Our range lacks a drone that hobby photographers can carry in a small bag and fly without training. Please design a foldable GPS camera quadcopter with its battery; the 2.4 GHz hand controller already exists.

1. Volume: 50,000 a year. Cost aim: 95 euro ex works, without controller and packing.
2. Folded, it fits our carrying case: 210 x 130 x 85 mm inside. Open, with propellers turning, it stays within 500 x 450 mm.
3. Take-off mass: 650 g at most.
4. Flight time: 0.43 h (26 minutes) on a charge, at a mean draw of 64 W. Supply is 11.1 V nominal, which our service benches are built for.
5. Full thrust: 3.4 N from each rotor. The open craft must hold its shape under it.
6. Folding and unfolding need no tools and no more than 5 N at the end of an arm.
7. 4K video. The horizon stays level while the craft leans 30 degrees to either side, and the view can be set from level to 80 degrees down.
8. Live picture to a phone over 5 GHz WiFi. Recording on a microSD card (15 x 11 x 1 mm) that the user can reach without tools.
9. The battery is changed by hand. Away from the craft it charges overnight (8 hours) from a 5 V micro-USB lead, and it shows its charge. Its case is rated UL 94 V-0.
10. The pilot can tell nose from tail at dusk.
11. Use: dry weather, 0 to 40 °C, from hard, level ground. The camera must not touch the ground at any angle.
12. The user can replace a propeller with a small screwdriver or hex key.

The designer's answer:

**What hovering for 26 minutes asks**

I start from the energy. At 64 W, 0.43 h takes 27.5 Wh. Three lithium polymer cells in series give the 11.1 V, and at 2.5 Ah they hold 27.75 Wh. That leaves no reserve, so the propellers must be large.

I budget 585 g, or 5.74 N, which is 1.43 N a rotor. With discs 192 mm across, the ideal hover power is 1.43^1.5 / √(2 × 1.225 × 0.0289) = 6.4 W a rotor, 26 W in all. With about 5 W for electronics, blades and motors together need 44 % efficiency, which is credible. Propellers of 127 mm would need half as much power again and give about 18 minutes.

For four discs of 192 mm I set the rotors 211 mm apart fore and aft, which leaves 19 mm between discs. The open craft then spans 441 x 403 mm.

**Getting it into the case**

One-piece propellers of 192 mm on the folded front arms would make the craft about 260 mm long if they lay along the body, and as wide if they lay across it; no angle between fits the case. So each blade folds on its own pivot, 7.3 mm from the rotor axis, and spin throws it straight.

The arms are about 110 mm from hinge to rotor and lie along a body 179 mm long, so front and rear arms overlap when folded. At one height they would have to lie side by side: 43 mm of body plus, on each side, 11 mm of beam, 11.6 mm to the outer rotor's axis and 22 mm of folded blade beyond it makes 132 mm, over the 130 allowed. I stack them instead. The front arms hinge 34 mm higher, and the folded rear propellers end 3 mm below the front beams. Folded size is 182 x 115 x 77 mm. The price is an order of folding: the front leg sweeps through the place of the open rear arm, so the rear arm goes first.

**A hinge that holds without a lock**

A screw or lever lock on each arm adds parts and can be forgotten. I use a sprung detent. In each knuckle a coil spring presses an acetal cam with two lobes onto a nylon ring with two crests. At either end of the 120 degree swing the lobes still stand on the crests' 40 degree flanks, so they press the arm against a moulded stop.

All four propellers turn so that their reaction pushes the arms toward folding, with 0.048 N m at most. The spring gives 24 N at a radius of 5 mm: 24 × 0.005 × tan 40° = 0.10 N m before friction, twice what is needed. Near the crest the force is 32 N, and with friction of 0.2 folding takes 32 × 0.005 × tan 51° = 0.2 N m. That is 1.8 N at the rotor.

Thrust bends the hinge with 3.4 N × 110.5 mm = 376 N mm. A 2.96 mm steel pin stands in both halves of the body, and the knuckle turns on it through a reamed sleeve 11 mm high. The weakest section is the clip groove, 2.3 mm across, at about 44 MPa; even tripled for the notch, that is low for bolt steel. Play matters more: 0.04 mm over 11 mm lets the rotor move 0.4 mm up or down. The pin's collar and one E-clip hold spring, cam and ring in the knuckle, so the spring's force never spreads the body.

**Rotors and their current**

At full thrust the ideal power is 3.4^1.5 / 0.266 = 24 W a rotor. If the blade is 57 % efficient, that is 41 W at 9,000 rpm, or 0.044 N m. The 1806 outrunner gives 0.048 N m at its peak and 0.028 N m continuously, against 0.019 in hover. The margin at full throttle is small and needs a thrust stand; as 0.044 is past the continuous figure, how long the windings bear it must be worked out too.

At most 29 A flows. The cells allow 37 A, and the battery plug has two 20 A blades a pole. I put the speed controllers in the arms, so that two supply leads and one signal lead pass each hinge. In the body, three phase leads and a lamp lead would have to pass. The front knuckles have four levels for leads and also carry an antenna cable, so there would be no room. The leads pass round the cam's skirt, and loose loops in nose and tail take up the fold.

**Camera and radio**

A camera steadied on three axes needs another motor, frame and drive channel. The cost aim rules that out: roll and tilt give the level horizon and the view downward, and the craft itself turns to pan. The gimbal hangs in the nose on four silicone dampers. Roll runs 35 degrees each way and tilt from 100 down to 70 up. If 20 g sits 3 mm off the tilt axis, it asks 0.6 mN m of a motor rated at 3.

The WiFi antennas stand in the hollow front legs, and the satellite receiver lies under the tail's roof. That settles plastic for body and legs, since carbon plate or metal would screen them. The video module lies in the belly under a black aluminium heat plate, with its card slot low on the right.

**The battery from above**

A pack that slides in from the tail would take the receiver's place. Mine drops in from above, led by bevels, and two sprung catches hook under ledges of the upper shell. The three cells lie flat in a PC-ABS V0 case, with 3.35 mm above them for swelling, about 12 % of their height. A step-up charger in the pack gives 0.6 A from a 5 V supply of 1.7 A, so 2.5 Ah takes 4.2 hours plus the final taper.

**Making 50,000**

A mould of, say, 15,000 euro costs 0.30 euro a piece in the first year, so all structural plastics are injection moulded. Shells, arm and belly covers and camera housing are ABS. Arms, legs, hubs and blades are nylon with 30 % glass. Walls are mostly 1 to 1.3 mm with 0.6 degrees of draft, and edges where mould halves shut on each other lean 3 degrees. Pins are cold headed, springs coiled, and the heat plate is stamped. Motors, speed controllers, cells, camera, video and satellite modules are bought.

**Assembly and service**

Each arm is finished first, with motor, controller, lamp and hinge cartridge. Boards go into the lower shell, then the arms' pins into their sockets there, then gimbal and video module. With every plug in, the upper shell closes on six screws from below, and the belly cover takes four more. A propeller comes off with two M2 socket screws. The gimbal is glued in places and is replaced as a unit.

**Check against the brief**

1. Volume: the processes suit 50,000 a year; cavities and assembly hours are still to be worked out. Cost: not costed, so 95 euro isn't shown until pieces, bought units and assembly are priced; the two-axis gimbal, the moulded structure and the single clip in each hinge serve it.
2. Size: met, 182 x 115 x 77 mm folded (185 long with the camera tilted) for a case of 210 x 130 x 85, and 441 x 403 mm open, within 500 x 450.
3. Mass: met at 585 g of 650 by the budget; to be weighed.
4. Flight time: 27.75 / 64 = 0.434 h, but only to an empty pack. With 15 % kept for landing it is 22 minutes, so in normal use I count it as missed. The cells must hold 64 × 0.43 / (0.85 × 11.1) = 2.92 Ah at their present size and weight and still give 29 A, which a cell maker has yet to confirm; heavier ones raise the draw, and the sum must then be done again. The 64 W is to be tested; 11.1 V is met.
5. Thrust of 3.4 N: to be tested, as is the arm's neck, where the leads pass through. The detent holds by calculation, with 0.10 N m against 0.048.
6. Folding: met, 1.8 N of the 5 N allowed, without tools.
7. Camera: met for 4K and for range, with 35 degrees of roll each way for the 30 asked and up to 100 degrees down for the 80. How steadily it holds the horizon is to be tested. The front propellers don't stay out of view: when the craft leans 20 degrees forward and the view is level, their discs come within 34 degrees of the lens's axis, and it sees 50. A narrower lens, or rotors set farther back, must be worked out.
8. WiFi range: to be tested. Card access: met, by a slot of 11.6 x 1.5 mm for the card's 11 x 1.
9. Battery: met for changing by hand, with 8 N on each catch, and for charge lamps. Tub, lid and key are PC-ABS V0, the light guide is PC V0 and the catches are PBT V0, because a key of plain ABS or catches of acetal would cost the case as a whole its rating. PBT slides less well than acetal, so the catches' wear is to be tested, as are the rating and charging time.
10. Lamps: white in front, blue behind; visibility to be tested.
11. Ground: met at rest on a hard, level floor, with about 4 mm under the gimbal at its worst angle; whether a hard landing stretches the dampers that far is to be tested; if it does, the legs must be longer. The craft sits 1 degree tail-down with only 2 mm under the rear shoulders, so gravel and grass are out. There are no seals. Temperature is to be tested.
12. Propellers: met with a hex key; the two screws must be locked afresh each time. Whoever forgets the thread locker can lose a propeller in flight, so each spare must come with two new screws that carry a dry locking patch of nylon, and a leaflet saying that the old ones must not go back in; neither is in the model yet.

Two more things need trials: the leads' life in the hinges, and the drag of blades whose rear half I keep thick enough to mould.

**Short flights**

The model that follows doesn't yet have the 2.92 Ah cells. They hold up its release.

design.py (build123d, millimetres) builds the pieces and their assembly, and ends with product, the parts list, where each made piece names the folder of its shop programs. Its other words: bodies: what moves as one, the first standing still; joins: how the copies of a body hold; joints: a tree, each at 0 in the pose drawn; stops: copies that meet at the end of a range; followers: pushed along until they touch; springs: their two ends; cables: drawn only; order: each copy with the way it comes from, and how far; show: about six seconds of the product at work; yearly: how many are made in a year; spec: the ratings, loads, sizes and flows of such a product; drives: what moves each axis; tools: tool points with their payload; balances: it walks, flies, swims or balances. Part 1 of 3:

FILE: design.py
"""Foldable GPS camera quadcopter, 585 g. The nose points to -y; +x is the craft's left."""
import functools
import math

from build123d import *


DRAFT = math.tan(math.radians(0.6))
SHUT_OFF = math.tan(math.radians(3))  # edges along which the mould's halves shut on each other lean this much
WALL = 1.3  # fuselage shells
THIN = 1.2  # arms, covers, battery case and gimbal
COVE = 0.6  # radius of the inside corners between walls
GAP = 0.1  # round a cover in its opening
SLIP = 0.12  # a moulded hole is this much wider than the pin or the glued part in it

# Fuselage: ridge, facet edge and side, each as x at the nose, x at the tail, y of the nose, y of the tail, top, radius at the nose, radius at the tail
HULL_W = 21.5
HULL_ROWS = [(0, 0, -100.3, 78.7, 74.8, 14, 11), (16.4, 14.4, -96.5, 78.7, 72.4, 11.5, 9), (HULL_W, HULL_W, -84.7, 72.5, 68.6, 5, 5)]
HULL_MITRES = [(0, 1, 1, 1), (0.6, 0.9, 1, 0.9), (1, 0.2, 0.45, 0.5)]  # how far each row moves for 1 mm of wall
KEEL_Z, KEEL_R = 7.4, (10, 10, 4)
SEAM_FRONT, SEAM_REAR = 51.8, 23.5
SEAM = [(-120, SEAM_FRONT), (-8.3, SEAM_FRONT, 4.5), (-4, SEAM_REAR, 4.5), (100, SEAM_REAR)]
CHIN_Z = 40.3  # rim of the gimbal bay
CEILING_Z, CEILING_END = 48, -64  # roof of the gimbal bay
DECK_Z, DECK_FRONT, DECK_END = 14.5, -58.5, 15  # floor above the belly cover
DECK_WINDOWS = [(-19.5, 20, 43), (-50, 19, 12)]  # y, width and length; for air and leads
SIDE_RIBS = [(-24, DECK_Z, 30), (-10, DECK_Z, 30), (22.5, KEEL_Z, 20.5)]  # y, floor and top
KEEL_RIB_Y, KEEL_RIB_TOP = 58, 13
RECESS_X, RECESS_RIM, RECESS_FLOOR = 18.3, (53, 33.8), (57.5, 35.5)  # room at the tail for the folded front motors

# Shoulders and arm hinges
HINGE_X, FOLD = 31, 120
SLOT_H, SLOT_X, SLOT_LIP, CHEEK_X, STOP_H = 11.4, 21.7, 2.5, 22.8, 3
STOP_BEVEL = 30  # the outer edge of the open arm's stop is broken at this angle, the more toward the seam
KNUCKLE_R, KNUCKLE_H, KNUCKLE_LIFT = 8.3, 11, 0.3
LEAD_WINDOW = (9, 11.5)  # in the side wall, from the hinge toward the craft's middle and toward its end
# Pin, spring, cam, ring and clip make a greased cartridge of the knuckle, so that the spring's force stays in it; z = 0 is under the knuckle
KNUCKLE_ROOF, SLEEVE_D, SLEEVE_BORE = 1.8, 5, 3  # the sleeve is reamed, and bears on the pin over the knuckle's whole height
PIN_D, PIN_Z, SOCKET_D = 2.96, (-4.9, 16.1), 2.98  # a push fit in both cheeks
COLLAR_D, COLLAR_T = 5, 0.9
CLIP_D, CLIP_T, GROOVE_D = 6, 0.6, 2.3  # DIN 6799
RING_D, RING_T, RING_GAP = 16, 1, 0.15  # the thin ring under the knuckle
JOURNAL_D, PEG_D, PEG_L, PEG_R = 13.9, 2.2, 2.5, 5.8  # the ring's rim runs in the knuckle, and two pegs key it to the cheek
TRACK_R, LOBE_H, LOBE_TIP, LOBE_FLANK, LOBE_R = (3.9, 6.1), 1.2, 1.3, 40, 0.6  # two lobes on two crests: 0.2 N m to fold
LOBE_REST = 0.35  # at both stops the lobes stand this high on the flanks, 4.8 degrees short of the valley, and press with 0.06 N m
CAM_D, CAM_T, SKIRT_D, SKIRT_H = 13.7, 1.3, (7.6, 9.3), 5.4  # its skirt keeps the leads off the spring
CAM_Z = LOBE_REST + LOBE_H - RING_GAP
CAM_FLAT = 6.3  # from its axis; the stub of the gate stands on this flat, clear of the knuckle's bore
KEY_W, KEY_R, KEY_SLACK, KEY_FOOT = 2, 5.9, 0.08, 1.2  # two opposed keys in the knuckle drive the cam
KNUCKLE_WINDOW, SILL_Z = (138, 245), 3.6  # the leads leave between these angles from the arm
DETENT_SPRING = dict(wire=0.9, outer=7.2, active_coils=3, free_length=9.2, fitted_length=6.5)  # 24 N at rest, 32 N on the crests
FRONT = dict(y=-47.2, slot=46.2, seam=SEAM_FRONT, angle=-29.5, away=-1,
             plan=[(20.6, -76.9), (39, -66, 3), (39, -42.6, 3), (29, -31, 2.5), (29, -24.4, 2.5), (20.6, -15.3)],
             top=68.6, fall=0.3, top_bevel=2, bottom=40, bottom_bevel=1.4, screw=(27.3, -65.8), slot_end=(22.5, -17.2), stop_end=13.2, stop=(10.2, 16), bulkhead=16,
             motor=(108.6, 5.7), side=2.8, beam_bottom=-3.9, beam_top=13.4, seat=8.9, flange=2.5,
             step=[(15, 9), (12.9, 4.5), (16, 2.6), (21.5, 2.6), (28.8, -3.4)], riser=29)
REAR = dict(y=46.6, slot=12.1, seam=SEAM_REAR, angle=32, away=1,
            plan=[(20.6, 29.8), (35.5, 37.7), (35.5, 43.2, 2), (38.8, 48.5), (38.8, 61.6, 4), (20.6, 70.8)],
            top=33, fall=0, top_bevel=2.3, bottom=5.3, bottom_bevel=1.4, screw=(27.3, 60), slot_end=(21.8, 30.2), stop_end=11.3, stop=(8, 12.8), bulkhead=12,
            motor=(110.5, 0), side=0, beam_bottom=-3.4, beam_top=13.2, seat=5.8, flange=1.4,
            step=[(15.5, 6.2), (12.3, 2), (16.4, -6.2)], riser=17)

# Arms: along x from the hinge, z = 0 under the knuckle
BEAM_W, BEAM_CANT, BEAM_FALL = 11, 0.24, 0.02  # the top slopes across the beam and along it
SEAT_R, SEAT_BLEND, SEAT_DEPTH, SEAT_DECK = 11.6, 12, 2.7, 1.5
RAMP_R, RAMP_RUN = 13.2, 1.2  # the beam's top comes down to the seat in a cone
COVER_SCREWS = (36, 85)
WRAP, SLANT = 5.4, 42  # the leads pass the hinge pin at this distance, and come to it at this angle
NECK_WALL, NECK_L = 2.4, 32  # next to the knuckle the walls are thicker
BULKHEAD_EDGE, BULKHEAD_Z = 0.8, 8.3  # it backs the wall where the folded arm meets its stop; the leads pass beside and under it
TIP_SCREWS = [(-3.3, 7.1), (-3.3, -7.1)]  # hold lamp board and leg or lens
LAMP_BOARD_T = 0.8  # it lies on the flange of leg or lens
LEG_REST_U, LEG_RESTS = -7.9, [(-5.2, -7.6), (3.6, 7.2)]  # ribs in the seat that back the leg's flange
LENS_W, LENS_Z, LENS_R, BEZEL_R = 18, (-1.4, 4.4), 13.2, 12.3
LENS_BACK = 2.6
LENS_STOP_T, LENS_STOP_V, LENS_STOP_Z = 0.9, 8.3, 2.2  # two ribs behind the front lens's ears keep it from being pushed in; they end above the stub of its gate
LEG_ANGLE, LEG_TOP, LEG_FOOT, LEG_SECTOR = 26, (3.6, 11.5, 6), (4.3, 10.6, 4.6), (-56, 72)  # inner face, outer face, half width
PAD_H, PAD_STEM = 1.2, 3
FOOT_D, FOOT_H, FOOT_AT, TAIL_LENS_H = 4.5, 3, 5.5, 2
ANTENNA_D, ANTENNA_L, ANTENNA_R = 3, 28, 8  # in the legs
ESC_SIZE, ESC_AT = (26, 4.4, 10), 60

# Rotor motor 1806: z = 0 is its mounting face
BELL_R, BELL_Z, BELL_RING, MOTOR_H, BELL_WINDOWS = 11.6, 3.2, 8, 16.3, 8
MOTOR_BASE_R, MOTOR_BASE_H, MOTOR_PCD, SHAFT_D = 10, 2.6, 12, 3
STATOR_R, STATOR_Z, STATOR_H, TUBE_R = 9, 4.4, 6, 4.3
MOTOR_BEARINGS = (1.2, 8.6)

# Propellers: z = 0 is the top of the bell
PIVOT_X, PIVOT_D, HUB_SCREW_Y = 7.3, 3.6, 4.7
HUB_T, HUB_GAP, BAR_T, BAR_W = 1.6, 3.4, 2.6, 6.6
ROOT_R, ROOT_T, BLADE_FOLD = 3.7, 3, 95
GATE_ROOM = 0.7  # the hub's block is hollowed round each root, and clears the stub of the blade's gate
WASHER_D, WASHER_BORE, WASHER_T = 6.5, 3.7, 0.1  # flattened from 0.7 to 0.4, it presses the root against the bar with 2.5 N
# radius, y of the leading and the trailing edge, their heights, thickness
BLADE_ROWS = [(8.5, 3.1, -3.1, -0.3, -0.3, 2), (12, 4.1, -4.2, 0, -0.6, 2), (15, 4.7, -6.1, 0.3, -1.6, 1.9), (18, 5.2, -9.3, 0.6, -3.4, 1.9),
              (21, 5.7, -12.2, 0.8, -5, 1.8), (25, 6.2, -14.5, 1.1, -6.1, 1.8), (30, 6.7, -15.2, 1.4, -6.2, 1.7), (36, 7, -14.2, 1.7, -5.4, 1.6),
              (45, 7.2, -12.2, 2, -4, 1.5), (55, 7.1, -10.2, 2.2, -2.6, 1.4), (65, 6.7, -8.4, 2.4, -1.4, 1.3), (75, 6.1, -6.6, 2.5, -0.3, 1.2),
              (84, 5.3, -5.2, 2.5, 0.6, 1.1), (90, 4.4, -4.1, 2.4, 1.1, 1), (93.5, 3.2, -3, 2.3, 1.4, 1), (95.3, 1.8, -1.7, 2.1, 1.6, 0.9), (95.9, 0.6, -0.5, 1.9, 1.8, 0.6)]
BLADE_EDGE, BLADE_CAMBER = 0.3, 0.035  # thickness of the trailing edge; camber over chord
BLADE_STATIONS = (0, 0.016, 0.06, 0.14, 0.25, 0.39, 0.56, 0.72, 0.84, 0.93, 1)  # along the chord
BLADE_WALL = 0.85  # the section stays this full until it runs out to the trailing edge, so that the melt gets there
FRONT_PROP_ANGLE, REAR_PROP_ANGLE = 44.5, -44  # of the left hubs from the x axis

# Battery
PACK_SEAM = [(-59.2, 77), (-58.9, 72.4), (-54.8, 68.6), (-54.5, 63), (-5.1, 63, 3.5), (-2.3, 42.5, 3.5),
             (38.6, 42.5, 3), (40, 68.6), (43.5, 72.4), (43.8, 77)]  # its upright stretches lean 3 degrees or more
PACK_GAP, SKIRT_RIBS = 0.25, (-1.2, 27, 35)
TUB_W, TUB_Y, TUB_Z, TUB_WALL, WELL_GAP = 17.2, (-53.9, 38.3), (32.9, 69.5), 1, 0.25
TUB_BEVEL, WELL_BEVEL = 1, 0.8  # they lead the pack in from 2 mm aside
WELL_VENT, WELL_VENTS = (3, 12, 1.4), [(7 * i, -32 + 17 * k) for i in (-1, 0, 1) for k in range(4)]
CELL, CELL_Y = (31, 81, 9.6), -11.6  # three of them, 2500 mAh
CELL_FOAM = (20, 60, 0.6)  # under the cells
CELL_PAPER, CELL_CUSHION = (31, 81, 0.25), (20, 60)  # over the cells, in the 12 % of their height that is left for swelling
PACK_BOARD_Z, PACK_BOARD_T, PACK_BOARD_W, PACK_BOARD_Y = 66.9, 1, 16, (-43, 37.1)
PACK_TAB_W, PACK_TAB_L, PACK_TAB_Y = 5, 1.1, (-38, -8, 27)  # the board's tabs lie in notches of the tub, under teeth of the lid
KEY_Y, KEY_SIZE, KEY_TRAVEL, SWITCH_H = -32.5, (11.2, 6.8), 0.25, 2.5
KEY_FLANGE, KEY_ROOF, KEY_PLAY = 0.7, 73, 0.3  # above the switch; inside the key; under the lid, so that it never rests pressed
GAUGE_Y, GAUGE_D = [-22.3 + 7.7 * k for k in range(4)], 2.2
GAUGE_SLOT = 2.6  # the second hole places the light guide; the other three are this long, so that its pins go in at any shrinkage
GUIDE_Z, GUIDE_W = (69.5, 72.1, 73.3), 4.4  # tips, underside and top of its bar
USB_Y, USB_Z, USB_TAB, USB_TAB_W = 5.6, 65.5, 19, 9.8
CATCH_Y, CATCH_Z, CATCH_SIZE, CATCH_OUT = 15.8, 50.3, (15.6, 8.2), 22.7
CATCH_PIVOT, BEAD_D, BEAD_L, TINE_Y, CATCH_SWING = (19.1, 65.3), 1.6, 9.6, 3.7, 2.9  # it hangs by a bead between the skirt and two tines of the lid
CATCH_BACK, CATCH_FLOOR, LEDGE_X, HOOK_W, HOOK_BITE, HOOK_PLAY = 18.5, 21.6, 19.3, 10, 0.75, 0.3
CATCH_SPRING = dict(wire=0.5, outer=3.5, active_coils=3, free_length=4.75, fitted_length=4)  # 5 N at rest, 8 N as the hook lets go
SPRING_PAD_W, SPRING_RAMP = 4.4, (16.45, 67)  # as the tub goes in, a ramp from this x to this z takes up the free spring
PLUG_Y, PLUG_SIZE, PLUG_BLADES = 33, (20, 6.6), (-6, -2, 2, 6)  # near the catches, so that the pack doesn't cock as it is pulled
PLUG_GAP = 0.5  # the pack stands on the well's floor, this far above the plug

# Belly cover
BELLY_W, BELLY_Z, BELLY_CREASE, BELLY_WALL, BELLY_BEVEL = 22.7, 7.1, 13.2, 1.05, 0.9
TAPER_Y, TAPER = -18, 0.05  # it narrows toward the gimbal
BELLY_SIDE = [(-67.3, 39.1), (-66.3, BELLY_Z, 5), (16.3, BELLY_Z), (14.8, 13.4), (-4.2, 13.4, 3.5), (-8.6, 39.1, 2.5)]
BELLY_NOTCH = [(-13.7, 6), (-0.9, 6), (-3.8, 11.2, 1), (-10.3, 11.2, 1)]
BELLY_LIP = (20.65, 13)  # x and lower edge of the shell's lip behind the cover
CARD_Y, CARD_Z = -42.6, 9.6
TRIM_Y, TRIM_D = -18.5, 15
BELLY_VENT = (2, 9, 0.9)
BELLY_VENTS = [(4.5 * i, -46.5 + 11.5 * k) for i in range(-3, 4) for k in range(5) if abs(i) == 3 or k not in (2, 3)]  # all round the trim disc
BELLY_SCREWS = [(s * x, y) for x, y in ((15, -54.6), (8, 9.5)) for s in (1, -1)]

# Boards and their posts
FLIGHT_Z, FLIGHT_T, FLIGHT_W, FLIGHT_Y = 21.5, 1.2, 18.5, (-48, 50)
FLIGHT_SCREWS = [(s * 15, y) for y in (-38, 6) for s in (1, -1)]
VIDEO_Z, VIDEO_Y, VIDEO_SCREWS = 10.6, (-50.5, 1), [(s * 13, y) for y in (-31, -3) for s in (1, -1)]
PLATE_T, PLATE_SIZE, PLATE_Y, PLATE_GAP = 0.8, (37, 51), -19.5, 0.9  # it stands off the deck, so that air passes over both faces
DRIVER_Z, DRIVER_T, DRIVER_W, DRIVER_Y, DRIVER_SCREWS = 57, 1, 17.5, (-89, -62), [(14.5, -76.7), (-14.5, -76.7)]
GPS_Y, GPS_Z, GPS_SCREWS = 59, 64, [(12.5, 59), (-12.5, 59)]
WAIST_SCREW = (13.5, PLUG_Y)  # the shells clamp the flight board here, on both sides of the battery plug
NOSE_TAB_Y = -79  # at the nose two tabs of the upper shell reach into the lower one
BOSS_D, PILOT_D, SMALL_BOSS_D, SMALL_PILOT_D = 4.4, 1.6, 3.8, 1.35  # for thread-forming screws 2.0 and 1.7
SPIGOT, SCREW_SEAT, HEAD_WELL, SHELL_HOLE = 0.8, 1.4, 4.4, 2.2  # in the shoulders the upper bosses enter the lower ones

# Terminals on the boards
BOARD_HOLE = 2
SOCKET_MOUTH, SOCKET_CORE, SOCKET_TOP = 2.6, 1.5, 4.3  # JST SH, lying: mouth from its origin and height of its cores; upright: height
FINE_MOUTH, FINE_CORE, FINE_TOP = 1.7, 0.9, 3.3  # JST SUR, likewise; its plug, 3 x 1.4 in section, is threaded lengthwise through the gimbal's axes
POWER_MOUTH, POWER_CORE, POWER_PITCH, POWER_PLUG = 10.4, 2, 2.5, 5  # Molex Nano-Fit, keyed and latched: mouth from its pins; the plug stands this far out
ARM_POWER_X, ARM_SOCKET_X, ARM_SOCKET_Y = 6.7, 14.2, (-44.6, 46.6)  # front, rear
GIMBAL_SOCKET, VIDEO_SOCKET, GPS_SOCKET, AERIAL_SOCKET = (3.5, -31), (-2.7, -31.5), (0, 44.5), (12.4, 22)
DRIVER_SOCKET_Y, DRIVER_SOCKET_X, SENSOR_SOCKET = dict(tilt=-64.2, roll=-64.2, supply=-65.4), dict(tilt=-8.6, roll=2.6, supply=12.1), (14.4, -84)
LAMP_PAD_X, LAMP_PAD_PITCH = -4.7, 1.8
CELL_TAB_X, CELL_PAD_Y, BALANCE_PAD, PACK_OUT_X = 12, 32.4, (14.4, 35.4), 4
THERMISTOR_PAD, THERMISTOR, PACK_SOCKET_H = (-8.6, 35.6), (2, 4, 1), 9
VIDEO_INLET_Y, COAX_SOCKET = -50, (13, -47.5)
AERIAL, AERIAL_Y = (30, 7, 0.2), 24

# Gimbal: its origin is where the roll and tilt axes cross
GIMBAL = (0, -92, 22.3)
CAMERA_X, CAMERA_H, CAMERA_Y, CAMERA_R = (-12.4, 9.8), 18, (-11.5, 10), 4.8
LENS_X, LENS_D, FIELD_X, FIELD_H = 3.5, 7, (-5.1, 7.7), 8.4
FACE_T, FACE_RIM, CAMERA_NOSE = 1.4, 1.5, (5, 0.55)  # length and fall of its taper
CAMERA_VENTS, CAMERA_VENT = (-6.6, -4.2, 4.2, 6.6), (1.2, 5)  # from the camera's middle; width and length
CAMERA_SCREWS = [(-7.6, 4.2), (-7.6, -4.2)]
FACE_GATE, FACE_GATE_D = (-4, 0), 2.5  # the face is gated on its back, and the stub stands in a hole of the wall behind it
YOKE_IN, YOKE_OUT, YOKE_R, YOKE_H, YOKE_BAR = (-12.8, 10.2), 18.8, 9, 15, (15, 19.5)
YOKE_CAP_D, YOKE_CAP_H = 8.6, 2
TILT_MOTOR = dict(d=14, h=5.7, pcd=10.8)
ROLL_MOTOR = dict(d=16, h=9, pcd=8.6)
ROLL_LEAD_Z, ROLL_BORE, LEAD_HOLE, SHAFT_SEAT_X = 5.6, 4.5, (4.4, 2.4), 7.3  # every way for a lead passes its plug
ROLL_RANGE, TILT_RANGE = (-35, 35), (-100, 70)
ROLL_STOP_X, ROLL_STOP_PAST = (5.6, 6.8), 2  # two ribs under the bracket's plate stop the yoke so many degrees past its range
LUG_Z, LUG_W, LUG_X = 5.5, 1.8, -13.9  # a lug on the camera runs in a slot of the yoke, so that no hand can wind up the leads
TRUNNION_D, TRUNNION_BORE, IDLER, IDLER_BORE = 4.97, 4, (8, 2), 5  # bearing MR85
TRUNNION_L, TRUNNION_FLANGE = 5, (6.6, 0.8)  # its flange lies inside the camera's wall
BRACKET_Y, BRACKET_Z, BRACKET_T = YOKE_BAR[1] + ROLL_MOTOR["h"], 18.9, 1.4
DAMPERS, DAMPER_NECK = [(s * 12.5, y) for y in (9, 21.5) for s in (1, -1)], 3.6


# Outlines and drafted solids

def on_xy(z):
    return lambda a, b: Vector(a, b, z(a, b) if callable(z) else z)


def on_yz(x):
    return lambda a, b: Vector(x(a, b) if callable(x) else x, a, b)


def on_xz(y):
    return lambda a, b: Vector(a, y, b)


def belt(circles, place):
    """The outline that runs anticlockwise round circles (a, b, r); a negative r is a hollow."""
    normals = []
    for (a0, b0, r0), (a1, b1, r1) in zip(circles, circles[1:] + circles[:1]):
        normals.append(math.atan2(b1 - b0, a1 - a0) - math.acos((r0 - r1) / math.hypot(a1 - a0, b1 - b0)))
    rim = lambda c, t: place(c[0] + c[2] * math.cos(t), c[1] + c[2] * math.sin(t))
    edges = []
    for k, circle in enumerate(circles):
        start, end = normals[k - 1], normals[k]
        if circle[2]:
            turn = (end - start) % math.tau - (math.tau if circle[2] < 0 else 0)
            edges.append(Edge.make_three_point_arc(rim(circle, start), rim(circle, start + turn / 2), rim(circle, end)))
        edges.append(Edge.make_line(rim(circle, end), rim(circles[(k + 1) % len(circles)], end)))
    return Wire(edges)


def outline(corners, place, grow=0):
    """A polygon of corners (a, b) or (a, b, radius), with its sides moved out by grow."""
    if sum(p[0] * q[1] - q[0] * p[1] for p, q in zip(corners, corners[1:] + corners[:1])) < 0:
        corners = corners[::-1]
    circles = []
    for k, corner in enumerate(corners):
        here = Vector(corner[:2])
        come, go = (here - Vector(corners[k - 1][:2])).normalized(), (Vector(corners[(k + 1) % len(corners)][:2]) - here).normalized()
        mitre = Vector(come.Y + go.Y, -come.X - go.X) / (1 + come.dot(go))
        way = math.copysign(1, come.cross(go).Z)
        radius = way * max(corner[2] + way * grow, 0.2) if len(corner) > 2 else 0
        centre = here + mitre * (grow - radius)
        circles.append((centre.X, centre.Y, radius))
    return belt(circles, place)


def stack(corners, *levels, on=on_xy):
    """A solid through the same outline at levels: a height, or (height, grow)."""
    levels = [level if isinstance(level, tuple) else (level, 0) for level in levels]
    return Solid.make_loft([outline(corners, on(height), grow) for height, grow in levels], ruled=True)


def belt_stack(circles, *levels, on=on_xy):
    return Solid.make_loft([belt([(a, b, r + grow) for a, b, r in circles], on(height)) for height, grow in levels], ruled=True)


def tapered(corners, root, tip, grow=0, on=on_xy):
    """An outline drawn from root to tip, narrowing by the draft."""
    return stack(corners, (root, grow), (tip, grow - DRAFT * abs(tip - root)), on=on)


def leaning(corners, leans, parting, *heights):
    """A solid whose sides, each from its corner to the next, draw in from the parting by a slope of their own."""
    points = [Vector(corner) for corner in corners]
    sides = [(b - a).normalized() for a, b in zip(points, points[1:] + points[:1])]
    way = math.copysign(1, sum(a.cross(b).Z for a, b in zip(points, points[1:] + points[:1])))
    slides = [(sides[k] * leans[k - 1] - sides[k - 1] * leans[k]) * way / sides[k - 1].cross(sides[k]).Z for k in range(len(points))]
    return Solid.make_loft([Wire.make_polygon([p + slide * abs(z - parting) + Vector(0, 0, z) for p, slide in zip(points, slides)]) for z in heights], ruled=True)


def across(side_view, grow=0, half=60):
    return stack(side_view, (-half, grow), (half, grow), on=on_yz)


def rect(a0, a1, b0, b1, *radius):
    return [(a0, b0, *radius), (a1, b0, *radius), (a1, b1, *radius), (a0, b1, *radius)]


def pad(a, b, width, height, *radius):
    return rect(a - width / 2, a + width / 2, b - height / 2, b + height / 2, *radius)


def block(x0, x1, y0, y1, z0, z1):
    return Solid.make_box(abs(x1 - x0), abs(y1 - y0), abs(z1 - z0), Plane((min(x0, x1), min(y0, y1), min(z0, z1))))


def cone(at, start, end, d0, d1=None, on=on_xy):
    """A cylinder, or a cone from d0 to d1, square to the plane."""
    a, b = on(start)(*at), on(end)(*at)
    plane = Plane(a, z_dir=b - a)
    return Solid.make_cylinder(d0 / 2, (b - a).length, plane) if d1 is None else Solid.make_cone(d0 / 2, d1 / 2, (b - a).length, plane)


def tube(d, bore, z0, z1):
    return cone((0, 0), z0, z1, d).cut(cone((0, 0), z0, z1, bore))


def post(at, root, tip, d, on=on_xy):
    """A drafted boss, d across at its tip."""
    return cone(at, root, tip, d + 2 * DRAFT * abs(tip - root), d, on)


def core_pin(at, mouth, floor, d, on=on_xy):
    """A drafted hole, d across at its mouth."""
    return cone(at, mouth, floor, d, d - 2 * DRAFT * abs(floor - mouth), on)


def rib(a, b, root, tip, thickness=1):
    """A drafted rib from point a to point b, that thick at its tip."""
    a, b = Vector(a), Vector(b)
    side = (b - a).normalized().cross(Vector(0, 0, thickness / 2))
    return tapered([(p.X, p.Y) for p in (a + side, b + side, b - side, a - side)], root, tip, DRAFT * abs(tip - root))


def countersink(at, face, way, length, on=on_xy):
    """The hole for a countersunk screw 1.7 whose head lies in face and whose tip points along way."""
    return cone(at, face - way * 0.1, face + way * 0.75, 3.6, 1.9, on).fuse(cone(at, face, face + way * length, 1.9, on=on))


def polar(radius, angle, centre=(0, 0)):
    return centre[0] + radius * math.cos(math.radians(angle)), centre[1] + radius * math.sin(math.radians(angle))


def ridges(shape, where=lambda middle: True, way=1):
    """The sharp outside edges of a solid, or with way -1 its inside corners."""
    sides = {}
    for face in shape.faces():
        for edge in face.edges():
            sides.setdefault(edge, []).append(face)
    normals = {edge: [face.normal_at(edge @ 0.5) for face in faces] for edge, faces in sides.items() if len(faces) == 2}
    return [edge for edge, (a, b) in normals.items() if a.get_angle(b) > 48 and way * a.cross(b).dot(edge % 0.5) > 0 and where(edge @ 0.5)]


def coved(room, where=lambda middle: True, radius=COVE):
    """A room with its edges rounded, so that the walls round it meet in a radius."""
    return room.fillet(radius, ridges(room, where))


def both(*solids):
    return [s for solid in solids for s in (solid, solid.mirror(Plane.YZ))]


def join(*solids):
    add(list(solids))


def cut(*solids):
    add(list(solids), mode=Mode.SUBTRACT)


def keep(solid):
    add(solid, mode=Mode.INTERSECT)


def handed(part):
    with BuildPart() as other:
        add(part.mirror(Plane.XZ))
    return other.part


# Fuselage

@functools.cache
def hull(way, inset=0):
    """The faceted fuselage, drafted upward (way 1) or downward (way -1)."""
    wires = []
    for side, k in ((-1, 2), (-1, 1), (0, 0), (1, 1), (1, 2)):
        x0, x1, nose, tail, top, r0, r1 = HULL_ROWS[k]
        dx, d_nose, d_tail, dz = (inset * m for m in HULL_MITRES[k])
        front = lambda z: (nose + d_nose + way * DRAFT * (z - SEAM_FRONT), z)
        back = lambda z: (tail - d_tail - way * DRAFT * (z - SEAM_REAR), z)
        width = lambda y, z: side * (x0 + (x1 - x0) * (y - nose) / (tail - nose) - dx - way * DRAFT * (z - (SEAM_FRONT + SEAM_REAR) / 2))
        if way > 0:
            corners = [front(20), back(20), (*back(top - dz), r1 - dz), (*front(top - dz), r0 - dz)]
        else:
            corners = [front(KEEL_Z + inset), (*back(KEEL_Z + inset), KEEL_R[k] - inset), back(56), front(56)]
        wires.append(outline(corners, on_yz(width)))
    return Solid.make_loft(wires, ruled=True)


def below_seam(half=60):
    return across(SEAM + [(SEAM[-1][0], -40), (SEAM[0][0], -40)], half=half)


def tail_recess(inset=0):
    wires = []
    for x, (y, z) in ((HULL_W + 8, [a + (a - b) * 2.5 for a, b in zip(RECESS_RIM, RECESS_FLOOR)]), (RECESS_X, RECESS_FLOOR)):
        wires.append(outline(rect(y - inset / 2, 90, z - inset, 90), on_yz(lambda a, b: x - inset - 1.5 * DRAFT * (b - RECESS_FLOOR[1]))))
    return Solid.make_loft(wires, ruled=True)


def tub(grow, top=TUB_Z[1], bevel=0):
    """The battery's tub; grown, the well that takes it."""
    bottom = TUB_Z[0] - (grow - WELL_GAP if grow > 0 else grow)
    level = lambda z, inset=0: (z, grow - inset + DRAFT * (z - TUB_Z[1]))
    return stack(rect(-TUB_W, TUB_W, *TUB_Y, 2), level(top), level(bottom + bevel), *[level(bottom, bevel)] * bool(bevel))


def well_bevels():
    """The lead-ins on the well's two rims, and on the ledges for the hooks."""
    bevel = lambda x, z, size: [(-x - size - 0.1, z + 0.1), (0.2 - x, z - size - 0.2), (x - 0.2, z - size - 0.2), (x + size + 0.1, z + 0.1)]
    rims = [(PACK_SEAM[3][1], TUB_Y[0] + 2, PACK_SEAM[4][0] - 3), (PACK_SEAM[5][1], PACK_SEAM[5][0] + 3.5, PACK_SEAM[6][0] - 3)]
    return [*[stack(bevel(TUB_W + WELL_GAP + DRAFT * (z - TUB_Z[1]), z, WELL_BEVEL), *ends, on=on_xz) for z, *ends in rims],
            stack(bevel(LEDGE_X, PACK_SEAM[5][1], WELL_BEVEL / 2), CATCH_Y - HOOK_W / 2 - 0.3, CATCH_Y + HOOK_W / 2 + 0.3, on=on_xz)]


def on_arm(end, u, v):
    """The point of the left side that lies u along the open arm and v toward its outer face."""
    return polar(v, end["angle"] + 90 * end["away"], polar(u, end["angle"], (HINGE_X, end["y"])))


def cheek(end, way, inset=0):
    """The upper (way 1) or lower (way -1) half of a left shoulder; inset, the room in it."""
    plan = [(14, end["plan"][0][1] - 3.8)] + end["plan"][1:-1] + [(14, end["plan"][-1][1] + (3.3 if end is REAR else 7.1))]
    bevel = end["top_bevel" if way > 0 else "bottom_bevel"]
    face = lambda down: lambda x, y: (end["top"] - end["fall"] * (x - 22) if way > 0 else end["bottom"]) - way * down
    lean = 1.2 * DRAFT * abs(face(bevel)(22, 0) - end["seam"])
    with BuildPart() as part:
        add(stack(plan, (end["seam"] - way * bool(inset), -inset), (face(bevel + inset / 2), -inset - lean), (face(inset), -inset / 2 - lean - bevel * 0.7 - inset * 0.3)))
        keep(tapered(rect(end["plan"][0][0] if not inset else CHEEK_X - WALL + inset, 60, -90, 90), end["seam"] - way * 1.5, end["seam"] + way * 25))
    return part.part


def hinge_slot(end):
    """The opening between the cheeks, with the face that stops the open arm, and the way in for its leads."""
    face = end["side"] + BEAM_W / 2 + DRAFT * (end["seam"] - end["slot"] + end["beam_bottom"]) - 0.02  # the drafted faces meet at the knuckle's lower edge
    stop, (x, y) = [on_arm(end, u, face) for u in (0, end["stop_end"])], end["slot_end"]
    out, lip = polar(14, end["angle"] + end["away"] * STOP_BEVEL, stop[1]), y + end["away"] * SLOT_LIP
    corners = [(x, lip), (SLOT_X, lip), (SLOT_X, stop[0][1]), *stop, out, (out[0], y), (x, y)]
    window = rect(TUB_W + 2, CHEEK_X + 1.5, end["y"] - end["away"] * LEAD_WINDOW[0], end["y"] + end["away"] * LEAD_WINDOW[1])
    heights = sorted({end["slot"], round(end["seam"], 3), round(end["slot"] + SLOT_H, 3)})
    return [leaning(corners, [DRAFT] * 4 + [SHUT_OFF] * 4, end["seam"], *heights), leaning(window, [DRAFT] * 4, end["seam"], *heights)]


def ring_pegs(end):
    return [polar(s * PEG_R, end["angle"] - end["away"] * FOLD, (HINGE_X, end["y"])) for s in (1, -1)]


def ring_seat(end):
    return end["slot"] + KNUCKLE_LIFT - RING_GAP - RING_T


def cheek_ribs(end, way):
    """Pin socket, ribs and the wall behind the arm's stop; below, the bosses that carry the detent ring."""
    at, face = (HINGE_X, end["y"]), end["side"] + BEAM_W / 2 + WALL / 2 + 0.2
    root, rim = (end["top"], end["slot"] + SLOT_H) if way > 0 else (end["bottom"], ring_seat(end))
    with BuildPart() as ribs:
        add(post(at, root, rim, PIN_D + 2.6))
        join(*[rib(at, polar(length, angle, at), root, rim) for angle, length in ((0, 9), (90, 13), (180, 9), (270, 13))])
        add(rib(on_arm(end, 7.5, face), on_arm(end, 17, face), root, end["seam"], WALL))
        if way < 0:
            join(*[post(peg, root, rim, PEG_D + 2.2) for peg in ring_pegs(end)])
        keep(cheek(end, way, WALL / 2))
        cut(hinge_slot(end)[0])
    return ribs.part


def fold_stop(end):
    """The low rib between the cheeks that the folded arm lies against."""
    folded, root, tip = {**end, "angle": end["angle"] - end["away"] * FOLD}, end["bottom"] + 1.1, end["slot"] + STOP_H
    ends = [on_arm(folded, u, end["side"] - BEAM_W / 2 - THIN / 2 + 0.02) for u in end["stop"]]
    webs = [rib((HULL_W - 0.5, y), (x, y), root, tip, THIN) for x, y in (on_arm(folded, u, end["side"] - BEAM_W / 2 - 0.8) for u in (end["stop"][0] + 0.7, end["stop"][1] - 0.7))]
    return rib(*ends, root, tip, THIN).fuse(*webs)  # tied to the side wall by two webs, to bear a hand's force


def socket(at, mouth, floor, d):
    """A blind hole with its lead-in."""
    return cone(at, mouth, floor, d).fuse(cone(at, mouth, mouth + math.copysign(0.3, floor - mouth), d + 0.6, d))


def upper_hinge_seat(end):
    """Room for the pin's collar, and its socket, cored on up to the skin."""
    at, knuckle = (HINGE_X, end["y"]), end["slot"] + KNUCKLE_LIFT
    mouth, floor = knuckle + KNUCKLE_H + COLLAR_T + GAP, knuckle + PIN_Z[1] + 0.3
    return [cone(at, mouth - 2, mouth, COLLAR_D + 1), socket(at, mouth, floor, SOCKET_D), core_pin(at, floor, end["top"] - end["fall"] * (HINGE_X - 20) - WALL - 0.2, PIN_D - 0.6)]


def ring_recess(end):
    """It is open to the outside, where the cheek's wall would be too thin."""
    seat, top = ring_seat(end), end["slot"] + 0.1
    lean = SHUT_OFF * (top - seat)
    return [cone((HINGE_X, end["y"]), seat, top, RING_D + 0.2, RING_D + 0.2 + 2 * lean), stack(rect(HINGE_X, HINGE_X + 12, end["y"] - 4.6, end["y"] + 4.6), seat, (top, lean))]


def lower_hinge_seat(end):
    """The recess for the detent ring with holes for its pegs, room for the clip and the pin's socket."""
    at, seat = (HINGE_X, end["y"]), ring_seat(end)
    mouth = seat - CLIP_T - 0.2
    return [*ring_recess(end), cone(at, mouth, seat, CLIP_D + 0.6),
            socket(at, mouth, end["slot"] + KNUCKLE_LIFT + PIN_Z[0] - 0.3, SOCKET_D), *[socket(peg, seat, seat - PEG_L - 0.3, PEG_D + SLIP) for peg in ring_pegs(end)]]


def hook_notch():
    ledge = PACK_SEAM[5][1] - WALL
    return stack(rect(TUB_W - 1, LEDGE_X, CATCH_Y - HOOK_W / 2 - 0.6, CATCH_Y + HOOK_W / 2 + 0.6), *[(z, SHUT_OFF * (z - ledge)) for z in (44, 37.2)])


def cheek_rooms(way, wall):
    return both(*[coved(cheek(end, way, wall), lambda p: way * (p.Z - end["seam"]) > 0) for end in (FRONT, REAR)])


def upper_room(wall):
    (front, _), (rear, _), ledge = PACK_SEAM[0], PACK_SEAM[-1], PACK_SEAM[5][1]
    under_rim = lambda p: front + 2 < p.Y < rear - 2 and ledge - 2 < p.Z < HULL_ROWS[2][4] - 1.6
    with BuildPart() as room:
        add(hull(1, wall))
        cut(*both(tail_recess(wall)), across(PACK_SEAM, wall), tub(WELL_GAP + wall - 0.1, 68))
        if wall == WALL:
            over_hooks = [room.part & box for box in both(block(LEDGE_X - 0.3, HULL_W, CATCH_Y - HOOK_W / 2 - 0.4, CATCH_Y + HOOK_W / 2 + 0.4, ledge - 4, ledge))]
            for where in (lambda p: under_rim(p) and abs(p.X) > HULL_W - 2, under_rim,  # along the side walls, then round the well
                          lambda p: abs(p.Y - front) < 2, lambda p: p.Y > RECESS_RIM[0] - 1 and p.Z > SEAM_REAR):  # under the nose's roof, and at the tail's recesses
                fillet(ridges(room.part, where), COVE)
            join(*over_hooks)  # the hooks bear on a flat ledge
        join(*cheek_rooms(1, wall))
    return room.part


def shell_screws():
    """Where the two shells are screwed together on the left side: place, underside, top of the lower boss, tip of the upper boss, roof."""
    return [(FRONT["screw"], FRONT["bottom"], SEAM_FRONT, SEAM_FRONT - SPIGOT, 65.7), (WAIST_SCREW, KEEL_Z, FLIGHT_Z, FLIGHT_Z + FLIGHT_T, TUB_Z[0] - WALL),
            (REAR["screw"], REAR["bottom"], SEAM_REAR, SEAM_REAR - SPIGOT, REAR["top"] - WALL)]


def screw_seat(top, tip):
    return min(top, tip) - SCREW_SEAT


@functools.cache
def make_upper_shell():
    with BuildPart() as shell:
        add(hull(1))
        cut(below_seam(), *both(tail_recess()))
        add(tub(WELL_GAP + THIN, 62))
        cut(across(PACK_SEAM), coved(tub(WELL_GAP, 72), lambda p: p.Z < TUB_Z[0] + 1))
        groove = stack([(15, 67.4), (21.1, 67.4), (22.2, 68.9), (15, 70)], -90, 0, on=on_xz)
        beside_pack = stack([(15, 63), (21.5, 63), (21.8, 70), (15, 70)], PACK_SEAM[2][0], 0, on=on_xz)
        join(*both(cheek(FRONT, 1).cut(groove, beside_pack), cheek(REAR, 1)))
        cut(upper_room(WALL), *both(*hinge_slot(FRONT), hook_notch()))
        cut(*well_bevels())
        bosses = [post(at, roof + 0.5, tip, BOSS_D) for at, _, _, tip, roof in shell_screws()]
        bosses[0] &= cheek(FRONT, 1, WALL / 2).fuse(block(20, 35, -75, -55, 50, 53))
        edge = (DRIVER_W + 1.2, NOSE_TAB_Y)
        tab = [rib(edge, (HULL_W, NOSE_TAB_Y), 73, SEAM_FRONT) & hull(1, WALL / 2), rib(edge, (HULL_W - WALL, NOSE_TAB_Y), SEAM_FRONT, SEAM_FRONT - 1.5, 0.97)]
        join(*both(cheek_ribs(FRONT, 1), cheek_ribs(REAR, 1), *bosses, *tab), *[post(at, 72, GPS_Z + 1, SMALL_BOSS_D) for at in GPS_SCREWS])
        pilots = [core_pin(at, tip, min(roof, tip + 12.8), PILOT_D) for at, _, _, tip, roof in shell_screws()]
        cut(*both(*upper_hinge_seat(FRONT), *upper_hinge_seat(REAR), *pilots), *[core_pin(at, GPS_Z + 1, 71, SMALL_PILOT_D) for at in GPS_SCREWS],
            *[stack(hole, TUB_Z[0] - 3, TUB_Z[0] + 1) for hole in (*[pad(*at, *WELL_VENT) for at in WELL_VENTS], pad(0, PLUG_Y, PLUG_SIZE[0] + 1, PLUG_SIZE[1] + 1, 1))])
    return shell.part


def narrowed(half, y):
    return half - TAPER * (TAPER_Y - y)


def belly_relief(inset=0):
    """What the left wall of the lower shell gives up to the narrowing belly cover."""
    plan = [(narrowed(HULL_W, y), y) for y in (-70, TAPER_Y + 2)] + [(30, TAPER_Y + 2), (30, -70)]
    return stack(plan, *[(z, inset + DRAFT * ((SEAM_FRONT + SEAM_REAR) / 2 - z)) for z in (0, BELLY_SIDE[0][1] + GAP + inset)])


def bay_mouth(top):
    """The gimbal bay opens into the hull along this line, from its ceiling down to the deck."""
    return [(CEILING_END - SHUT_OFF * (top - CHIN_Z), top), (CEILING_END, CHIN_Z), (DECK_FRONT, DECK_Z)]


def lower_room(wall):
    floor = [(-110, CEILING_Z + wall), *bay_mouth(CEILING_Z + wall)[:2], (CEILING_END, DECK_Z + wall),
             (DECK_END + wall, DECK_Z + wall), (DECK_END + 3 + wall, 0), (90, 0), (90, 60), (-110, 60)]
    with BuildPart() as room:
        add(hull(-1, wall))
        keep(across(floor))
        cut(*both(belly_relief(wall * 0.85)))
        if wall == WALL:
            fillet(ridges(room.part, lambda p: p.Z < SEAM_REAR and p.Y > DECK_FRONT or CEILING_Z < p.Z < SEAM_FRONT and p.Y < CEILING_END - 1), COVE)
        join(*cheek_rooms(-1, wall))
    return room.part


def gimbal_bay():
    left = [(row[0], row[2]) for row in HULL_ROWS[1:]] + [(HULL_W, CEILING_END + WALL + 0.4)]
    return tapered([(0, HULL_ROWS[0][2])] + left + [(-x, y) for x, y in left[::-1]], CHIN_Z - 1, CEILING_Z, -WALL - 0.05)


def board_posts():
    return [(at, DECK_Z, FLIGHT_Z) for at in FLIGHT_SCREWS] + [(at, CEILING_Z, DRIVER_Z) for at in DRIVER_SCREWS]

@functools.cache
def make_lower_shell():
    underside = [(-110, CHIN_Z), *bay_mouth(CEILING_Z)[1:], (DECK_END, DECK_Z), (DECK_END + 3, 0), (-110, 0)]
    with BuildPart() as shell:
        add(hull(-1))
        keep(below_seam())
        cut(across(underside))
        join(*both(cheek(FRONT, -1), cheek(REAR, -1)))
        cut(lower_room(WALL), coved(gimbal_bay(), lambda p: p.Z > CEILING_Z - 1 and p.Y < CEILING_END - 1))
        cut(*both(*hinge_slot(FRONT), *hinge_slot(REAR)))
        wells = [post(at, underside + 0.6, top, HEAD_WELL + 2) for at, underside, top, _, _ in shell_screws()]
        ribs = [rib((FLIGHT_W + 0.6, y), (HULL_W - 0.8, y), floor + 0.6, top) for y, floor, top in SIDE_RIBS]
        ribs.append(rib((BELLY_LIP[0], BELLY_SIDE[5][0]), (BELLY_LIP[0], DECK_END + 0.6), DECK_Z + 0.5, BELLY_LIP[1], 1.1))
        ribs += [rib((CHEEK_X - 0.5, end["screw"][1]), end["screw"], end["bottom"] + 0.6, end["seam"] - 0.5, 2.4) for end in (FRONT, REAR)]
        join(*both(cheek_ribs(FRONT, -1), cheek_ribs(REAR, -1), fold_stop(FRONT), fold_stop(REAR), *wells, *ribs),
             *[rib((-x, y), (x, y), KEEL_Z + 0.6, KEEL_RIB_TOP) for x, y in ((WAIST_SCREW[0] - 2.8, WAIST_SCREW[1]), (HULL_W - 0.9, KEEL_RIB_Y))],
             *[post(at, floor + 0.6, top, SMALL_BOSS_D) for at, floor, top in board_posts()],
             *[post(at, DECK_Z + 0.6, DECK_Z + 5, SMALL_BOSS_D) for at in VIDEO_SCREWS + BELLY_SCREWS],
             *[post(at, DECK_Z + 0.3, DECK_Z - PLATE_GAP, SMALL_BOSS_D) for at in VIDEO_SCREWS])
        holes = lower_hinge_seat(FRONT) + lower_hinge_seat(REAR)
        for at, underside, top, tip, _ in shell_screws():
            holes += [core_pin(at, underside - 0.1, screw_seat(top, tip), HEAD_WELL), cone(at, top - 3, top, SHELL_HOLE)]
            if tip < top:
                holes.append(cone(at, tip, top, BOSS_D + 0.2, BOSS_D + 0.4))
        cut(*both(*holes, belly_relief()), *[core_pin(at, top, floor + 1, SMALL_PILOT_D) for at, floor, top in board_posts()],
            *[core_pin(at, DECK_Z + 5, DECK_Z - PLATE_GAP - 0.1, SMALL_PILOT_D) for at in VIDEO_SCREWS + BELLY_SCREWS],
            *[cone((x, GIMBAL[1] + y), CEILING_Z - 1, CEILING_Z + 2, DAMPER_NECK) for x, y in DAMPERS],
            *[stack(pad(0, *window, 2), DECK_Z - 1, DECK_Z + 2) for window in DECK_WINDOWS])
    return shell.part


def belly(inset=0):
    side = lambda z: (z, -inset - DRAFT * (BELLY_SIDE[0][1] - z))
    left = [(narrowed(BELLY_W, -80), -80), (BELLY_W, TAPER_Y, 120), (BELLY_W, 30)]
    with BuildPart() as part:
        add(stack(left + [(-x, *rest) for x, *rest in left[::-1]], (BELLY_Z + inset, side(BELLY_CREASE)[1] - 0.3), side(BELLY_CREASE), side(45)))
        keep(across([(BELLY_SIDE[0][0] - 0.3, 49), BELLY_SIDE[1], (40, BELLY_Z), (40, 49)], -inset))
        cut(*both(stack(BELLY_NOTCH, (HULL_W - 0.2 - inset, inset), (HULL_W + 3, inset + 2), on=lambda x: on_yz(lambda y, z: x + 0.03 * (z - BELLY_CREASE)))))
    return part.part


def under_belly_rim():
    """What lies under and ahead of the cover's stepped rim, which is bevelled outside."""
    side_view = [(-100, BELLY_SIDE[0][1]), (-100, 0), (17.9, 0)] + BELLY_SIDE[3:]
    lean = lambda x: lambda y, z: x + math.copysign(DRAFT, x) * (z - BELLY_SIDE[0][1])
    levels = [(60, -BELLY_BEVEL), (BELLY_W, -BELLY_BEVEL), (BELLY_W - BELLY_WALL + 0.35, 0)]
    return stack(side_view, *[(lean(x), grow) for x, grow in levels + [(-x, grow) for x, grow in levels[::-1]]], on=on_yz)


def roll_motor_slot():
    half, low, top = 9.6, GIMBAL[2] - 10, 45
    mouth = half + SHUT_OFF * (top - low)
    return stack([(-mouth, top), (-half, low, 9), (half, low, 9), (mouth, top)], -70, -64.5, on=on_xz)


def card_slot(reach=24):
    """For microSD, 11 x 1, with a scallop for the fingernail."""
    scallop = stack(rect(CARD_Y - 5.8, CARD_Y + 5.8, 6, CARD_Z), lambda y, z: 0.8 - narrowed(BELLY_W, y), -reach, on=on_yz)
    return stack(pad(CARD_Y, CARD_Z, 11.6, 1.5), -19, -reach, on=on_yz).fuse(scallop)


@functools.cache
def make_belly_cover():
    with BuildPart() as cover:
        add(belly())
        keep(under_belly_rim())
        cut(coved(belly(BELLY_WALL), lambda p: p.Z < CHIN_Z and p.Y < DECK_END + 10, BELLY_WALL / 2), roll_motor_slot(), *[stack(pad(*at, *BELLY_VENT), BELLY_Z - 1, BELLY_Z + 2) for at in BELLY_VENTS])
        join(*[post(at, BELLY_Z + 0.6, DECK_Z, 5.6) for at in BELLY_SCREWS])
        cut(*[core_pin(at, BELLY_Z - 0.1, DECK_Z - THIN, 3.7) for at in BELLY_SCREWS], *[cone(at, DECK_Z - 2, DECK_Z, 1.9) for at in BELLY_SCREWS])
        add(cone((0, TRIM_Y), BELLY_Z + 0.2, BELLY_Z - 0.5, TRIM_D, TRIM_D - 1.4))
        cut(card_slot())
    return cover.part


# Battery

def key_outline():
    w, h, c = KEY_SIZE[0] / 2, KEY_SIZE[1] / 2, 1.3
    return [(x, KEY_Y + y) for x, y in ((-w + c, -h), (w - c, -h), (w, -h + c), (w, h - c), (w - c, h), (-w + c, h), (-w, h - c), (-w, -h + c))]


def catch_window(reach=24):
    return stack(pad(CATCH_Y, CATCH_Z, *CATCH_SIZE, 1.8), (19, 0.2), (reach, 0.2), on=on_yz)


def usb_window(reach=24):
    mouth = [(-4, 1.3), (-4, -0.6, 0.5), (-2.9, -1.6, 0.5), (2.9, -1.6, 0.5), (4, -0.6, 0.5), (4, 1.3)]  # micro-USB B
    return stack([(USB_Y + p[0], USB_Z + p[1], *p[2:]) for p in mouth], (18.5, 0), (reach, DRAFT * (reach - 18.5)), on=on_yz)


def rim_teeth(board=0, grow=0):
    """Where the lid's rim reaches down into the tub's, which sets the one on the other; at the sides the notches take the board too."""
    half, tip = PACK_TAB_W / 2 + grow, PACK_BOARD_Z + PACK_BOARD_T
    tooth = lambda at, low: [(at - half - 0.3, TUB_Z[1] + 0.5), (at - half, low), (at + half, low), (at + half + 0.3, TUB_Z[1] + 0.5)]
    return [*[stack(tooth(y, tip - board), -TUB_W - 0.5, TUB_W + 0.5, on=on_yz) for y in PACK_TAB_Y],
            *[stack(tooth(0, tip - grow), y, y + 3, on=on_xz) for y in (TUB_Y[0] - 1, TUB_Y[1] - 2)]]


def catch_tines():
    """They keep the left catch's bead against the skirt."""
    x, z = CATCH_PIVOT
    face, roof, tip = x - BEAD_D / 2 - 0.05, z + BEAD_D / 2 + 0.1, z - 1.4
    side_view = [(TUB_W + 0.15, tip), (face - 0.2, tip), (face, tip + 0.5), (face, roof), (HULL_W, roof), (HULL_W, 74), (TUB_W - 0.3, 74), (TUB_W - 0.3, TUB_Z[1]), (TUB_W + 0.08, TUB_Z[1])]
    return [stack(side_view, y - 1, y + 1, on=on_xz) & rib((TUB_W - 1, y), (HULL_W + 1, y), 75, tip - 0.1, THIN) for y in (CATCH_Y - TINE_Y, CATCH_Y + TINE_Y)]


@functools.cache
def make_battery_lid():
    with BuildPart() as lid:
        add(hull(1))
        keep(across(PACK_SEAM, -PACK_GAP))
        cut(hull(1, THIN))
        fillet(ridges(lid.part, way=-1), COVE)
        with BuildPart(mode=Mode.PRIVATE) as inside:
            rim = rect(-TUB_W, TUB_W, *TUB_Y, 2)
            add(stack(rim, (PACK_BOARD_Z, -0.04), (76, 0.1)))  # the rim that is bonded to the tub
            room = stack(rim, (PACK_BOARD_Z, 0.04 - TUB_WALL), (76, -TUB_WALL - 0.1)) & hull(1, THIN)
            cut(coved(room, lambda p: p.Z > TUB_Z[1], TUB_WALL / 2), stack(rim, (PACK_BOARD_Z, -TUB_WALL - 1), (76, -TUB_WALL - 1)), block(-30, 30, -60, 60, 60, TUB_Z[1]).cut(*rim_teeth()))
            join(*both(*[rib((TUB_W + 0.35, y), (HULL_W, y), 74, 46) for y in SKIRT_RIBS], *catch_tines()))
            keep(hull(1, THIN / 2))
        add(inside.part)
        cut(stack(key_outline(), (72, 0.2), (76, 0.2)), cone((0, GAUGE_Y[1]), 72, 76, GAUGE_D), *both(catch_window()), usb_window())
        with BuildSketch(Plane.XY.offset(72)):
            with Locations(*[(0, GAUGE_Y[k]) for k in (0, 2, 3)]):
                SlotOverall(GAUGE_SLOT, GAUGE_D, rotation=90)
        extrude(amount=4, mode=Mode.SUBTRACT)
    return lid.part


def usb_notch():
    return stack([(USB_Y - 6.3, 72), (USB_Y - 6, USB_Z - 1.8), (USB_Y + 6, USB_Z - 1.8), (USB_Y + 6.3, 72)], 15, 19, on=on_yz)


def spring_pad():
    """The seat of the left catch's spring, and the room above its ramp."""
    (start, end), low = SPRING_RAMP, CATCH_Z - CATCH_SPRING["outer"] / 2 - 0.3
    face = lambda z: CATCH_FLOOR - CATCH_SPRING["fitted_length"] + DRAFT * (z - CATCH_Z - CATCH_SPRING["outer"] / 2)
    width = tapered(pad(TUB_W, CATCH_Y, 5, SPRING_PAD_W), TUB_Z[1] + 1, low - 1)
    seat = [(start, low - 1), (face(low), low), (face(end), end), (start, TUB_Z[1])]
    over_ramp = [(face(end), end), (face(end), TUB_Z[1] + 1), (start, TUB_Z[1] + 1), (start, TUB_Z[1])]
    return [stack(side_view, CATCH_Y - 3, CATCH_Y + 3, on=on_xz) & width for side_view in (seat, over_ramp)]


@functools.cache
def make_battery_tub():
    seat, over_ramp = spring_pad()
    with BuildPart() as case:
        join(tub(0, bevel=TUB_BEVEL), *both(seat))
        cut(tub(-TUB_WALL, 72, TUB_BEVEL / 2), usb_notch(), *both(over_ramp), *rim_teeth(PACK_BOARD_T, 0.1), stack(pad(0, PLUG_Y, PLUG_SIZE[0] - 2, PLUG_SIZE[1] - 1.4, 0.5), 30, 35))
    return case.part


def catch_hollow(grow=0):
    return stack(pad(0, 0, CATCH_SIZE[0] - 2.4, CATCH_SIZE[1] - 2.4, 0.8), (CATCH_BACK - 1, grow + 0.05), (CATCH_FLOOR + grow, grow), on=on_yz)


CATCH_REST = HULL_W - THIN - DRAFT * (CATCH_Z + 5 - (SEAM_FRONT + SEAM_REAR) / 2)  # its flange lies against the skirt here


def make_battery_catch():
    """The left one, a lever; its origin is on the craft's middle plane, level with the button's centre."""
    hook, x, pivot = PACK_SEAM[5][1] - WALL - HOOK_PLAY - CATCH_Z, CATCH_PIVOT[0], CATCH_PIVOT[1] - CATCH_Z
    peg, neck = CATCH_SPRING["outer"] - 2 * CATCH_SPRING["wire"] + 0.09, TINE_Y - 1.2
    with BuildPart() as catch:
        add(stack(pad(0, 0, HOOK_W, CATCH_SIZE[1] + 2.2), CATCH_BACK, CATCH_REST, on=on_yz))  # narrow enough to pass the USB socket as the lid goes on
        add(stack(pad(0, 0, *CATCH_SIZE, 1.8), (CATCH_REST, 0), (CATCH_OUT - 0.4, -0.03), (CATCH_OUT, -0.4), on=on_yz))
        add(stack([(-HOOK_W / 2, 4), (HOOK_W / 2, 4), (neck, pivot - 3), (neck, pivot), (-neck, pivot), (-neck, pivot - 3)], CATCH_BACK + 0.1, 2 * x - CATCH_BACK + 0.1, on=on_yz))
        add(cone((x, pivot), -BEAD_L / 2, BEAD_L / 2, BEAD_D, on=on_xz))
        add(stack([(CATCH_BACK, -4), (CATCH_BACK - 0.2, -6), (CATCH_BACK - 0.2, hook - 2.8), (x, hook - 2.8), (LEDGE_X + HOOK_BITE, hook - 0.5), (LEDGE_X + HOOK_BITE, hook),
                   (LEDGE_X - 0.05, hook), (LEDGE_X - 0.05, hook + WALL + 2 * HOOK_PLAY), (CATCH_REST - 0.2, -4)], -HOOK_W / 2, HOOK_W / 2, on=on_xz))
        cut(catch_hollow())
        join(cone((0, 0), CATCH_FLOOR, CATCH_FLOOR - 0.8, peg, on=on_yz), cone((0, 0), CATCH_FLOOR - 0.8, CATCH_FLOOR - 2, peg, peg - 0.7, on_yz))  # grips the spring's end coil
    return catch.part


def make_power_key():
    seat = PACK_BOARD_Z + PACK_BOARD_T + SWITCH_H
    with BuildPart() as key:
        add(stack(key_outline(), (seat + KEY_FLANGE, 0), (76, -0.06)))
        keep(hull(1, -0.1))
        add(stack(key_outline(), (seat + KEY_FLANGE, 0.9), (74, 0.87)) & hull(1, THIN + KEY_PLAY))
        cut(stack(key_outline(), (seat, -1.1), (KEY_ROOF, -1.15)))
        add(post((0, KEY_Y), KEY_ROOF + 0.2, seat, 2))
    return key.part


def make_light_guide():
    tips, under, top = GUIDE_Z
    with BuildPart() as guide:
        with BuildSketch(Plane.XY.offset(under)):
            with Locations((0, (GAUGE_Y[0] + GAUGE_Y[-1]) / 2)):
                RectangleRounded(GUIDE_W, GAUGE_Y[-1] - GAUGE_Y[0] + GUIDE_W, 1)
        extrude(amount=top - under)
        with Locations(*[(0, y) for y in GAUGE_Y]):
            join(cone((0, 0), top, HULL_ROWS[0][4] - 0.1, GAUGE_D - 0.06), cone((0, 0), under, tips, GAUGE_D, GAUGE_D - 0.2))
    return guide.part


# Arms: the front right and the rear left one are drawn, the other two are their mirror images

def arm_circles(end):
    """The arm in plan: knuckle, blends and motor seat."""
    (length, offset), inner, outer = end["motor"], end["side"] - BEAM_W / 2, end["side"] + BEAM_W / 2

    def blend(centre, radius, face, way, r, toward):
        v = face + way * r
        return centre[0] + toward * math.sqrt((radius + r + 0.02) ** 2 - (v - centre[1]) ** 2), v, -r

    circles = [(0, 0, KNUCKLE_R), blend((0, 0), KNUCKLE_R, inner, -1, 4, 1), blend((length, offset), SEAT_R, inner, -1, SEAT_BLEND, -1),
               (length, offset, SEAT_R), blend((length, offset), SEAT_R, outer, 1, SEAT_BLEND, -1)]
    return circles + [blend((0, 0), KNUCKLE_R, outer, 1, 4, 1)] * (outer < KNUCKLE_R - 0.1)


def over_arm(end, inset=0):
    """What lies above the arm: over the canted beam, over the knuckle and over the motor seat."""
    outer, seat = end["side"] + BEAM_W / 2, end["seat"] - inset
    roof = lambda u, v: end["beam_top"] - inset - BEAM_FALL * u + BEAM_CANT * (outer - v)
    neck = [(-12, -12), (-12, 12), (end["step"][0][0], 12)] + end["step"] + [(end["step"][-1][0], -12)]
    ramp = RAMP_R + inset * 0.4
    return [stack(rect(5, 100 - 2 * bool(inset), -12, 20), roof, 30), stack(neck, (KNUCKLE_H - inset, inset), (25, inset + 0.4)),
            cone(end["motor"], seat, seat + 22, 2 * ramp, 2 * (ramp + 22 * RAMP_RUN))]


def arm_deck(end):
    return end["seat"] - SEAT_DEPTH


def lamp_level(end):
    return end["beam_bottom"] + end["flange"]


def arm_room(end, wall):
    bottom, inner, outer = end["beam_bottom"], end["side"] - BEAM_W / 2, end["side"] + BEAM_W / 2
    with BuildPart() as room:
        add(tapered(rect(0, end["motor"][0] - 4, inner + wall, outer - wall - 0.02), bottom - 1, 18))
        cut(*over_arm(end, wall), cone(end["motor"], arm_deck(end) - SEAT_DECK * wall / THIN, 20, 2 * (MOTOR_BASE_R + 0.2 + wall), 2 * (MOTOR_BASE_R + 0.5 + wall)))
        add(core_pin((0, 0), bottom - 1, KNUCKLE_H - wall, 2 * (KNUCKLE_R - wall)))
        add(core_pin(end["motor"], bottom - 1, arm_deck(end) - SEAT_DECK * wall / THIN, 2 * (SEAT_R - wall)))
    return room.part


def under_knuckle(end):
    neck = [(-12, -12), (-12, 12), (end["step"][0][0], 12), end["step"][0], end["step"][-1], (end["step"][-1][0], -12)]
    return stack(neck, (0, 0), (-6, 6 * SHUT_OFF))


def knuckle_window(sill=SILL_Z):
    """Open through the roof, so that the mould draws straight and a plug passes."""
    lean = SHUT_OFF * (KNUCKLE_H + 1 - sill)
    sector = stack([(0, 0)] + [polar(20, KNUCKLE_WINDOW[0] + (KNUCKLE_WINDOW[1] - KNUCKLE_WINDOW[0]) * k / 2) for k in range(3)], (sill, 0), (KNUCKLE_H + 1, lean))
    return sector.cut(cone((0, 0), sill, KNUCKLE_H + 1, 2 * KEY_R - 0.4, 2 * (KEY_R - lean) - 0.4))


def cam_keys():
    """A rib beside the beam, and opposite it a tooth on the window's sill."""
    key = rect(KEY_R, KNUCKLE_R - 0.7, -KEY_W / 2, KEY_W / 2)
    return [stack(key, (KEY_FOOT, -0.15), (KEY_FOOT + 0.2, 0), (top, DRAFT * (top - KEY_FOOT))).rotate(Axis.Z, turn - FOLD / 2) for turn, top in ((90, KNUCKLE_H - 1), (270, SILL_Z + 0.5))]
